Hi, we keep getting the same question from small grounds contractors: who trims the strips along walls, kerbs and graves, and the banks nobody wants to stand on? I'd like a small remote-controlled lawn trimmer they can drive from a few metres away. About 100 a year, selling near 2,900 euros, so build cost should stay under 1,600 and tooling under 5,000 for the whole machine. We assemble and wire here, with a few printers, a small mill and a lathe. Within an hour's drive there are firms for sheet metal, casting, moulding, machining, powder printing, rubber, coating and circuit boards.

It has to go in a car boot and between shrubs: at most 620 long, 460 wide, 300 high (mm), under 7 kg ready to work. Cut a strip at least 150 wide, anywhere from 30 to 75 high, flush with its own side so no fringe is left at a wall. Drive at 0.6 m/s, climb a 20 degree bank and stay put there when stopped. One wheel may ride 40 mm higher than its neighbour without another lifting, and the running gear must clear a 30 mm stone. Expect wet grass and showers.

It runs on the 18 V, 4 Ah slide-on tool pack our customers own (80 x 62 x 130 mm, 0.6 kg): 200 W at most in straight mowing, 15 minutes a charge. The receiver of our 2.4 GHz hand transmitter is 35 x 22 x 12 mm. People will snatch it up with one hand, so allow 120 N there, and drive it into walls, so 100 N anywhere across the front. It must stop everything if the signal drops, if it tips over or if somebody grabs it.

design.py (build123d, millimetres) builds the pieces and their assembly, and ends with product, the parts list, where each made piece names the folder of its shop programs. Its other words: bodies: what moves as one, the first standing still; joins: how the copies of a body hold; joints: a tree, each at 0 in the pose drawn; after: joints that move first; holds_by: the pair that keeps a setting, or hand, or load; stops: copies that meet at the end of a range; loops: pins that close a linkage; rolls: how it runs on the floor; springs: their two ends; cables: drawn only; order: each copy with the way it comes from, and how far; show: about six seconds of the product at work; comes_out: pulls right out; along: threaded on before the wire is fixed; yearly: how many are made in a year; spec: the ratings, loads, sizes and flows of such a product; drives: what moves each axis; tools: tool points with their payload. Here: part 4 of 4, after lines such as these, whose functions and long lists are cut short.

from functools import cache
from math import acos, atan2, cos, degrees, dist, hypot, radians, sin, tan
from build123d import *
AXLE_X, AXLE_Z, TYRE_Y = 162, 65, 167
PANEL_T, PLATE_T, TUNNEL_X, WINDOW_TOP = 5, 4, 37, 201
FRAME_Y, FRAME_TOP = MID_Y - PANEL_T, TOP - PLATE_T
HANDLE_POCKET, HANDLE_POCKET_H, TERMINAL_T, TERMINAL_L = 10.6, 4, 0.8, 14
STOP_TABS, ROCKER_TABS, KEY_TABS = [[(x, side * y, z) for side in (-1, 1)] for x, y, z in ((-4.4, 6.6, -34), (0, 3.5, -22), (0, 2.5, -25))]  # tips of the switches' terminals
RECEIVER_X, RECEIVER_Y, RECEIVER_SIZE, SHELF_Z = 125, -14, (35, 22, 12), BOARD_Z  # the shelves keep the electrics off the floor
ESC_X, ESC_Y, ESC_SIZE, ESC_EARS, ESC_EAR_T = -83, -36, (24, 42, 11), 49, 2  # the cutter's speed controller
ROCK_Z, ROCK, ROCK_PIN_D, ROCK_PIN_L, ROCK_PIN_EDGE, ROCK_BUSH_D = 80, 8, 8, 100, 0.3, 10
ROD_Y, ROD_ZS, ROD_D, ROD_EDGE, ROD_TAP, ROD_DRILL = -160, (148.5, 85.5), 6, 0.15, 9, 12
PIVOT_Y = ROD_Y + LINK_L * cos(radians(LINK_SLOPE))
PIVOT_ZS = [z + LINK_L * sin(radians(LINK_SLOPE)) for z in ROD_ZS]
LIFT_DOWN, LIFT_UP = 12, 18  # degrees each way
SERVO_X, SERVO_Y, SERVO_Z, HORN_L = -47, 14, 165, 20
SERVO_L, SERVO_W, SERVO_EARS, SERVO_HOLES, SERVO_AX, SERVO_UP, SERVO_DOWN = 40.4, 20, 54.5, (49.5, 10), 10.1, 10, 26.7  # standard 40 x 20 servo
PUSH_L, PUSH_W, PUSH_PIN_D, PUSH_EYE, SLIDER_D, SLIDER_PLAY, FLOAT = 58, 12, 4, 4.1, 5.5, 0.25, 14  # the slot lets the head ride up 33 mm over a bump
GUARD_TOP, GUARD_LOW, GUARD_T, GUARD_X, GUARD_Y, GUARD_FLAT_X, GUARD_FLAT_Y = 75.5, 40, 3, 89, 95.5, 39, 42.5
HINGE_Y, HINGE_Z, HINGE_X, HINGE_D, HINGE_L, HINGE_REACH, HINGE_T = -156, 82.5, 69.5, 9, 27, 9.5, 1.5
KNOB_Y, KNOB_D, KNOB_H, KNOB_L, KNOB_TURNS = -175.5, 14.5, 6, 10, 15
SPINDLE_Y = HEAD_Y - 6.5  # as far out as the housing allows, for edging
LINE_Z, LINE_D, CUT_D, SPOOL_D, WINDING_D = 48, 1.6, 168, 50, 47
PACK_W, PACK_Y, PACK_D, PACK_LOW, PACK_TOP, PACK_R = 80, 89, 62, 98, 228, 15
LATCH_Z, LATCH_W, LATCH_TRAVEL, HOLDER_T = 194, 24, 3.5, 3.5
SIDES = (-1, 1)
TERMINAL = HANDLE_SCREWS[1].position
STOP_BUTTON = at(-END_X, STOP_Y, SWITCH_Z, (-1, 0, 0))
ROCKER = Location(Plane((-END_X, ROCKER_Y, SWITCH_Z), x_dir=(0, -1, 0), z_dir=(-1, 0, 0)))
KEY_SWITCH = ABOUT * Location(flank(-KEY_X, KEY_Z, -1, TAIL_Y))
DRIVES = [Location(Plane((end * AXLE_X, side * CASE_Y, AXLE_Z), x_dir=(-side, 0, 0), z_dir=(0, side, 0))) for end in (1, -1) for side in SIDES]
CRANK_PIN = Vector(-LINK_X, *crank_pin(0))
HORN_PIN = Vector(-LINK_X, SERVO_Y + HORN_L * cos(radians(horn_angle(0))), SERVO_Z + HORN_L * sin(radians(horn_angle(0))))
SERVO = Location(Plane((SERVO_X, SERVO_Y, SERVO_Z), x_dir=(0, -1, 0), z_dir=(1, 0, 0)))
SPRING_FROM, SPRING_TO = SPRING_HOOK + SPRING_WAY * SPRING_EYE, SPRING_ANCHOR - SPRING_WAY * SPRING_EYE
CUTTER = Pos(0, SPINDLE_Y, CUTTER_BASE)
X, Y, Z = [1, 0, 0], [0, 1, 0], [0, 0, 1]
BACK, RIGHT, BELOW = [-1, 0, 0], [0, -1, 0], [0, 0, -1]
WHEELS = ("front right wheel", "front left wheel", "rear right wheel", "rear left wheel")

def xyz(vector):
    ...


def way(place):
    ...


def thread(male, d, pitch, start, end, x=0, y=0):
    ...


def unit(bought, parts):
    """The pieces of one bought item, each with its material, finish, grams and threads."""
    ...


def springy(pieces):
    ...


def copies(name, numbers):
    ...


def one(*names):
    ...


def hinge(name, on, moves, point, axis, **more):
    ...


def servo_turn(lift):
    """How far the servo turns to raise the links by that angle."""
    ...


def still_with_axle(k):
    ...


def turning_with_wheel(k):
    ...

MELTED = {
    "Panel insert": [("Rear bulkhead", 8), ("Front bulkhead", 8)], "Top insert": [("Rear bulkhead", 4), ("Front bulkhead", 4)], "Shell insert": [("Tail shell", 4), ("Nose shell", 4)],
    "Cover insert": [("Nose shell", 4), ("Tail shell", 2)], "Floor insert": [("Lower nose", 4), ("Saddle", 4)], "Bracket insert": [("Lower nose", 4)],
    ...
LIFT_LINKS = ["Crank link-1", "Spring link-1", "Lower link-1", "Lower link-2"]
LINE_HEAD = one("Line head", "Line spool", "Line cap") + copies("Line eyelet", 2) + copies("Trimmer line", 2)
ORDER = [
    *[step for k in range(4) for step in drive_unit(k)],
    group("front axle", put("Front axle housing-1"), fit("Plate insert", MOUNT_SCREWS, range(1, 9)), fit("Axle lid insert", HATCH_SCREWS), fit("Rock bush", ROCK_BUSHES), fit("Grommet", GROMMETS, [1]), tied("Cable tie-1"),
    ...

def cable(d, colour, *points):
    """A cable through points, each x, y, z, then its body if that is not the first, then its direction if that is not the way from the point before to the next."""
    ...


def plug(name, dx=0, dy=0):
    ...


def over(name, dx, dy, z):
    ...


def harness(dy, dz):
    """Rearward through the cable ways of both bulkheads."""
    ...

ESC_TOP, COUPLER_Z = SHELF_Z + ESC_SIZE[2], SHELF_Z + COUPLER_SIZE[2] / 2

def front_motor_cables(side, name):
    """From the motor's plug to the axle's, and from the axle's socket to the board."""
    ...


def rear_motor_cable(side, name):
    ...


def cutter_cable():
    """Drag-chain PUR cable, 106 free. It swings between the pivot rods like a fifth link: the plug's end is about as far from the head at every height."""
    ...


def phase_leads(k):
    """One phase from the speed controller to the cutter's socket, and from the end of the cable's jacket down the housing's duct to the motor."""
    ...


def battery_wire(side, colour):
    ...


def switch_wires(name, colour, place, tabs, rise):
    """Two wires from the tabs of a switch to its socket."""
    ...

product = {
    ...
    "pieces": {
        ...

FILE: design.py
        **unit("waterproof radio receiver with built-in aerial, 5 V, serial output with fail-safe", {"Receiver": ("ABS", "black plastic", 9)}),
        **unit("emergency stop button 16 mm, 30 mm head, twist release, 1 NC, 24 V 3 A", {
            "Stop button body": ("PA6", "yellow plastic", 5, thread(True, 16, 1, -0.5, -9.5)), "Stop button head": ("PA6", "red plastic", 7),
            "Stop button nut": ("PA6", "black plastic", 1, thread(False, 16, 1, 0, 4)), "Stop button contacts": ("PA6", "black plastic", 7)}),
        **unit("round rocker switch 20 mm, snap-in, 24 V 6 A", {"Main switch body": ("PA6", "black plastic", 4), "Main switch rocker": ("PA6", "black plastic", 1)}),
        **unit("key switch 12 mm, 24 V 1 A", {
            "Key switch body": ("zinc", "chrome", 9, thread(True, 12, 1, -0.5, -12)), "Key": ("brass", "chrome", 5), "Key switch nut": ("steel", "zinc steel", 1.5, thread(False, 12, 1, 0, 2.5))}),
        **unit("barrel torque hinge 27 mm, 0.1 N m, for M3", {"Hinge fixed leaf": ("steel", "chrome", 7), "Hinge moving leaf": ("steel", "chrome", 7)}),
        **unit("thumb screw M4 x 10, anodised aluminium", {"Thumb screw": ("aluminium", "#c4141c paint", 2.5, thread(True, 4, 0.7, 0, -KNOB_L))}),
        **unit("flanged button head screw M4 x 12 with captive 12 mm washer, stainless", {"Rod screw": ("stainless steel 304", "steel", 1.7, thread(True, 4, 0.7, 0, -12)), "Rod washer": ("stainless steel 304", "steel", 0.8)}),
        **unit("flat-head rivet nut M4, steel, as set in a 3 mm wall", {"Rivet nut": ("zinc steel", "zinc steel", 1.4, thread(False, 4, 0.7, -4.2, -8.7))}),
        **unit("shoulder screw 4 x 4, M3, 12.9", {"Shoulder screw": ("steel", "blackened steel", 1.4, thread(True, 3, 0.5, 0, -4))}),
        **unit("serrated flange nut M4, class 8, zinc plated", {"Wheel nut": ("steel", "zinc steel", 1.5, thread(False, 4, 0.7, 0, 4.6))}),
        **unit("flanged plain bush 8 x 10 x 10, flange 15, plastic", {"Rock bush": ("acetal (POM)", "grey plastic", 0.6)}),
        **unit("flanged plain bush 6 x 8 x 4, flange 12, plastic", {"Link bush": ("acetal (POM)", "grey plastic", 0.2)}),
        **unit("flanged plain bush 4 x 5.5 x 4, flange 9.5, plastic", {"Slot bush": ("acetal (POM)", "grey plastic", 0.1)}),
        **unit("flanged sintered bush 6 x 10 x 14, flange 14 x 2", {"Ear bush": ("sintered bronze", "bronze", 5.5)}),
        **springy(unit("rubber grommet, split, for two cables, for a 12 mm hole, 12 x 8, 1.5 mm panel", {"Grommet": ("rubber", "black rubber", 1)})),
        **springy(unit("cable tie 2.5 x 100, nylon, 80 N", {"Cable tie": ("PA6", "black plastic", 0.1)})),
        **unit("strain relief bushing, hole 12 x 10.8, round cord 6", {"Strain relief": ("PA6", "black plastic", 1.6)}),
    },
    "bodies": {
        "body": one("Rear bulkhead"),
        "front axle": one("Front axle housing", "Axle lid", "Lid gasket", "Grommet", "Cable tie") + copies("Axle lid screw", 4) + copies("Axle lid insert", 4) + copies("Rock bush", 2) + still_with_axle(0) + still_with_axle(1),
        **{name: turning_with_wheel(k) for k, name in enumerate(WHEELS)},
        "upper links": LIFT_LINKS[:2] + ["Head rod-1", "Shoulder screw-2"] + [copy for name in ("Link bush", "Rod washer", "Rod screw") for copy in copies(name, 2)],
        "lower links": LIFT_LINKS[2:] + ["Head rod-2"] + [copy for name in ("Link bush", "Rod washer", "Rod screw") for copy in copies(name, (3, 4))],
        "horn": one("Servo horn", "Push link washer", "Shoulder screw"),
        "push link": one("Push link"),
        "slot bush": one("Slot bush"),
        "head": one("Motor housing", "Housing lid", "Catch insert", "Cutter plate", "Cutter motor stator", "Guard", "Line knife", "Thumb screw insert", "Strain relief")
        + [copy for name, count in (("Housing lid screw", 4), ("Housing insert", 8), ("Cutter motor screw", 4), ("Ear bush", 4), ("Guard screw", 4), ("Knife screw", 2), ("Knife insert", 2),
                                    ("Hinge fixed leaf", 2), ("Hinge screw", 2), ("Hinge insert", 2), ("Skid", 2), ("Skid screw", 4), ("Skid insert", 4)) for copy in copies(name, count)],
        "cutter": one("Cutter motor bell", "Cutter hub") + LINE_HEAD,
        "flap": one("Flap") + copies("Hinge moving leaf", 2) + copies("Hinge screw", (3, 4)) + copies("Hinge insert", (3, 4)),
        "thumb screw": one("Thumb screw"),
        "battery": one("Battery"),
        "battery latch": one("Battery latch"),
        "stop head": one("Stop button head"),
        "rocker": one("Main switch rocker"),
        "key": one("Key"),
    },
    # Screws in metal threads go in with medium threadlocker, which has no join of its own
    "joins": [
        # The knurled inserts are melted in, not pressed cold
        *[[f"{name}-{n + 1}", f"{host}-1", "press"] for name, hosts in MELTED.items() for n, host in enumerate(host for host, count in hosts for _ in range(count))],
        *[[name, "Front bumper-1" if n < 4 else "Rear bumper-1", "crimp"] for n, name in enumerate(copies("Rivet nut", 8))],
        *[[f"Link bush-{n + 1}", name, "press"] for n, name in enumerate(LIFT_LINKS)],
        *[[name, "Motor housing-1", "press"] for name in copies("Ear bush", 4)],
        *[[name, "Front axle housing-1", "press"] for name in copies("Rock bush", 2)],
        *[[f"Cross pin-{n}", f"Stub axle-{n}", "press"] for n in range(1, 5)],
        *[[f"Motor plug-{n}", f"Gear motor-{n}", "press"] for n in range(1, 5)],
        *[[f"Felt ring-{n}", f"Bearing carrier-{n}", "press"] for n in range(1, 5)],
        ["Grommet-1", "Front axle housing-1", "snap"], ["Grommet-2", "Saddle-1", "snap"], ["Grommet-3", "Nose shell-1", "snap"], ["Strain relief-1", "Motor housing-1", "snap"],
        ["Main switch body-1", "Tail shell-1", "snap"], ["Lamp lens-1", "Tail shell-1", "glue"], ["Warning label-1", "Top plate-1", "glue"],
        # Receiver, axle socket and cover gaskets stick on double-sided tape, which is not drawn
        ["Receiver-1", "Nose shell-1", "glue"], ["Axle socket-1", "Nose shell-1", "glue"], ["Cover gasket-1", "Rear bulkhead-1", "glue"], ["Cover gasket-2", "Front bulkhead-1", "glue"],
    ],
    "joints": [
        # The axle rocks as the tyres follow uneven ground
        hinge("axle rock", "body", "front axle", (AXLE_X, 0, ROCK_Z), X, range=[-ROCK, ROCK], holds_by="load", lifted=True),
        *[hinge(name, "front axle" if k < 2 else "body", name, DRIVES[k].position, Y) for k, name in enumerate(WHEELS)],
        hinge("lift", "body", "upper links", (0, PIVOT_Y, PIVOT_ZS[0]), BACK, range=[-LIFT_DOWN, LIFT_UP], after={"float": 0}, holds_by="load"),
        hinge("head pivot", "upper links", "head", (0, ROD_Y, ROD_ZS[0]), X),
        hinge("lower pivot", "body", "lower links", (0, PIVOT_Y, PIVOT_ZS[1]), BACK),
        hinge("servo", "body", "horn", SERVO.position, X, range=[servo_turn(LIFT_UP), servo_turn(-LIFT_DOWN)], after={"float": 0}),
        hinge("push pin", "horn", "push link", HORN_PIN, X),
        # The servo only lifts. The head's weight keeps the bush at the near end of the link's slot, and a bump that lifts the head runs it outward.
        {"name": "float", "type": "slide", "on": "push link", "moves": "slot bush", "at": xyz(CRANK_PIN), "axis": xyz((CRANK_PIN - HORN_PIN).normalized()), "range": [0, FLOAT], "after": {"servo": servo_turn(-LIFT_DOWN)}, "holds_by": "load"},
        hinge("cutter", "head", "cutter", CUTTER.position, BELOW),  # the cut tightens the head on its right-hand thread
        {"name": "thumb screw", "type": "screw", "on": "head", "moves": "thumb screw", "at": [0, KNOB_Y, GUARD_TOP], "axis": Z, "pitch": 0.7, "range": [0, 360 * KNOB_TURNS], "comes_out": True},
        hinge("flap", "head", "flap", (0, HINGE_Y, HINGE_Z), BACK, range=[0, 90], after={"thumb screw": 360 * KNOB_TURNS}, holds_by=one("Hinge fixed leaf", "Hinge moving leaf")),
        {"name": "battery", "type": "slide", "on": "body", "moves": "battery", "at": [0, PACK_Y, LATCH_Z], "axis": Z, "range": [0, 70], "comes_out": True, "after": {"battery latch": LATCH_TRAVEL}, "holds_by": one("Battery latch", "Battery holder")},
        {"name": "battery latch", "type": "slide", "on": "battery", "moves": "battery latch", "at": [0, PACK_Y, LATCH_Z], "axis": Y, "range": [0, LATCH_TRAVEL]},
        {"name": "stop button", "type": "slide", "on": "body", "moves": "stop head", "at": xyz(STOP_BUTTON.position), "axis": X, "range": [0, 4]},
        hinge("main switch", "body", "rocker", ROCKER.position, Y, range=[0, 20]),
        hinge("key switch", "body", "key", KEY_SWITCH.position, way(KEY_SWITCH), range=[0, 90]),
    ],
    "stops": [
        *[{"joint": "axle rock", "at": side * ROCK, "between": one("Front axle housing", "Lower nose")} for side in SIDES],
        *[{"joint": "lift", "at": end, "between": one("Crank link", "Rear bulkhead")} for end in (-LIFT_DOWN, LIFT_UP)],
        *[{"joint": "float", "at": end, "between": one("Slot bush", "Push link")} for end in (0, FLOAT)],
        {"joint": "flap", "at": 0, "between": one("Flap", "Guard")},
        {"joint": "flap", "at": 90, "between": one("Flap", "Motor housing")},
        {"joint": "battery", "at": 0, "between": one("Battery", "Battery holder")},
    ],
    "loops": [
        {"between": ["lower links", "head"], "at": [0, ROD_Y, ROD_ZS[1]], "axis": X},
        {"between": ["slot bush", "upper links"], "at": xyz(CRANK_PIN), "axis": X},
    ],
    "springs": [{"copy": "Balance spring-1", "from": ["upper links", xyz(SPRING_FROM)], "to": ["body", xyz(SPRING_TO)]}],
    # Wheels: 1 A rated, 2.1 A at the bridge's limit. Servo: rated at a quarter of its stall torque, which horn and crank turn into 1.7 N m at least on the links.
    # Cutter: 0.0136 N m an ampere above 0.7 A, 8 A and 12 A; governed to 11000 rpm, which gives 115 W and 97 m/s at the tip of the line.
    "drives": [
        *[{"joint": name, "by": [f"Gear motor-{k + 1}", f"Gear motor shaft-{k + 1}"], "rated": 0.8, "peak": 2, "speed": 600} for k, name in enumerate(WHEELS)],
        {"joint": "servo", "by": one("Servo case", "Servo horn"), "rated": 0.8, "peak": 3.2, "speed": 300},
        {"joint": "cutter", "by": one("Cutter motor stator", "Cutter motor bell"), "rated": 0.1, "peak": 0.15, "speed": 66000},
    ],
    "tools": [{"on": "Line head-1", "at": [0, SPINDLE_Y, LINE_Z], "payload_kg": 0}],
    "rolls": {"along": X, "wheels": [[name, f"Tyre-{k + 1}"] for k, name in enumerate(WHEELS)]},
    # Electrics
    # 18 V, 20 A: battery, contact block, two battery wires, fuse and shunt on the main board.
    # 18 V control, 0.5 A: behind a resettable fuse of its own; key switch, stop button and main switch (two wires each).
    #   The coils of all four relays run through key switch and stop button, so that either cuts all drives, in two ways.
    # 18 V switched, 20 A: from the power relay. The controller first sees that this rail is dead (no welded contact), then lets the arming relay charge it through 33 ohms,
    #   and closes the power relay only when it has risen. A diode leads braking current back past the open contact.
    #   Wheel motors: one DRV8871 bridge each, limited to 2.1 A; four two-core motor cables, each long enough to be plugged to its motor outside the housing; the front pair parts at the axle's connector.
    #   Wheel brakes: at rest the two brake relays take the motors off the bridges and short them, so the machine is braked when stopped, switched off or without its battery.
    #   Cutter motor: the speed controller in the tail, 8 A rated, 12 A peak; two power wires; the throttle lead, which the arming relay opens; three phases by the cutter's socket, plug and cable.
    # 7.4 V, 3 A: TPS5430 from the switched rail; lift servo with its own potentiometer; three-wire servo lead.
    # 5 V, 0.5 A: switching regulator behind the main switch; receiver, by the receiver cable, which brings the serial commands back.
    # 3.3 V, 30 mA: controller, tilt sensor, current and voltage sensing. The status lamp is on the board.
    #   Handles and top plate are one touch electrode, by the green wire: a hand on a handle stops all drives.
    # The plugs at the board's sockets are not drawn
    "cables": [
        battery_wire(1, "red"), battery_wire(-1, "black"),
        *front_motor_cables(-1, "front right"), *front_motor_cables(1, "front left"), rear_motor_cable(-1, "rear right"), rear_motor_cable(1, "rear left"),
        cable(3, "black", (RECEIVER_X - RECEIVER_SIZE[0] / 2, RECEIVER_Y, SHELF_Z + 6, BACK), (80, 12, 148, [0, 0.95, 0.3]), *harness(-5, 1.5), (-110, 52, 166), over("receiver", 12, 3, 160), plug("receiver")),
        cutter_cable(),
        *[cable(3, colour, (ESC_X - 5 + 2.5 * side, ESC_Y + 17, ESC_TOP, Z), over("cutter", 7, 2.5 * side - 9, 156), plug("cutter", 0, 2.5 * side)) for side, colour in zip(SIDES, ("black", "red"))],
        cable(2, "white", (ESC_X - 8, ESC_Y + 14, ESC_TOP, Z), over("throttle", 6, -6, 151), plug("throttle")),
        *[lead for k in (-1, 0, 1) for lead in phase_leads(k)],
        cable(1.2, "green", (TERMINAL.X + TERMINAL_L, TERMINAL.Y, FRAME_TOP - 1.7, X), (-TUNNEL_X - 5, TERMINAL.Y - 1, FRAME_TOP - 7, BELOW), (-48, 57, 188, BELOW), *harness(5.5, 0)[3:], over("handles", 8, 10, 158), plug("handles")),
        *[cable(1.4, colour, (SERVO_X - SERVO_DOWN + 4, SERVO_Y - SERVO_AX, SERVO_Z + 1.4 * k, RIGHT), (-80, -12, SERVO_Z + 1.4 * k), over("servo", 3, 2 - 2.5 * k, 158), plug("servo", 0, -2.5 * k))
          for k, colour in enumerate(("brown", "red", "orange"), -1)],
        *switch_wires("stop", "yellow", STOP_BUTTON, STOP_TABS, (2, -6, 167)), *switch_wires("rocker", "red", ROCKER, ROCKER_TABS, (-7, 0, 151)), *switch_wires("key", "blue", KEY_SWITCH, KEY_TABS, (12, 0, 166)),
    ],
    "order": ORDER,
    "show": [
        {"move": {"servo": servo_turn(LIFT_UP - 1), "float": 0}, "seconds": 0.7},
        {"move": {"servo": servo_turn(-10), "float": 0, "cutter": 1440}, "seconds": 1},
        {"move": {"roll": 350, "cutter": 4320}, "seconds": 1.8, "steady": True},
        {"move": {"thumb screw": 360 * KNOB_TURNS, "servo": 0, "float": 0}, "seconds": 0.5},
        {"move": {"flap": 90}, "seconds": 0.7},
        {"move": {"roll": 100, "cutter": 6480}, "seconds": 1.5, "steady": True},
    ],
    "spec": {"grams": 6000, "volts": 18, "watts": 200,
             "loads": [{"on": "Handle-1", "newtons": 120, "way": Z}, {"on": "Front bumper-1", "newtons": 100, "way": BACK}]},
}
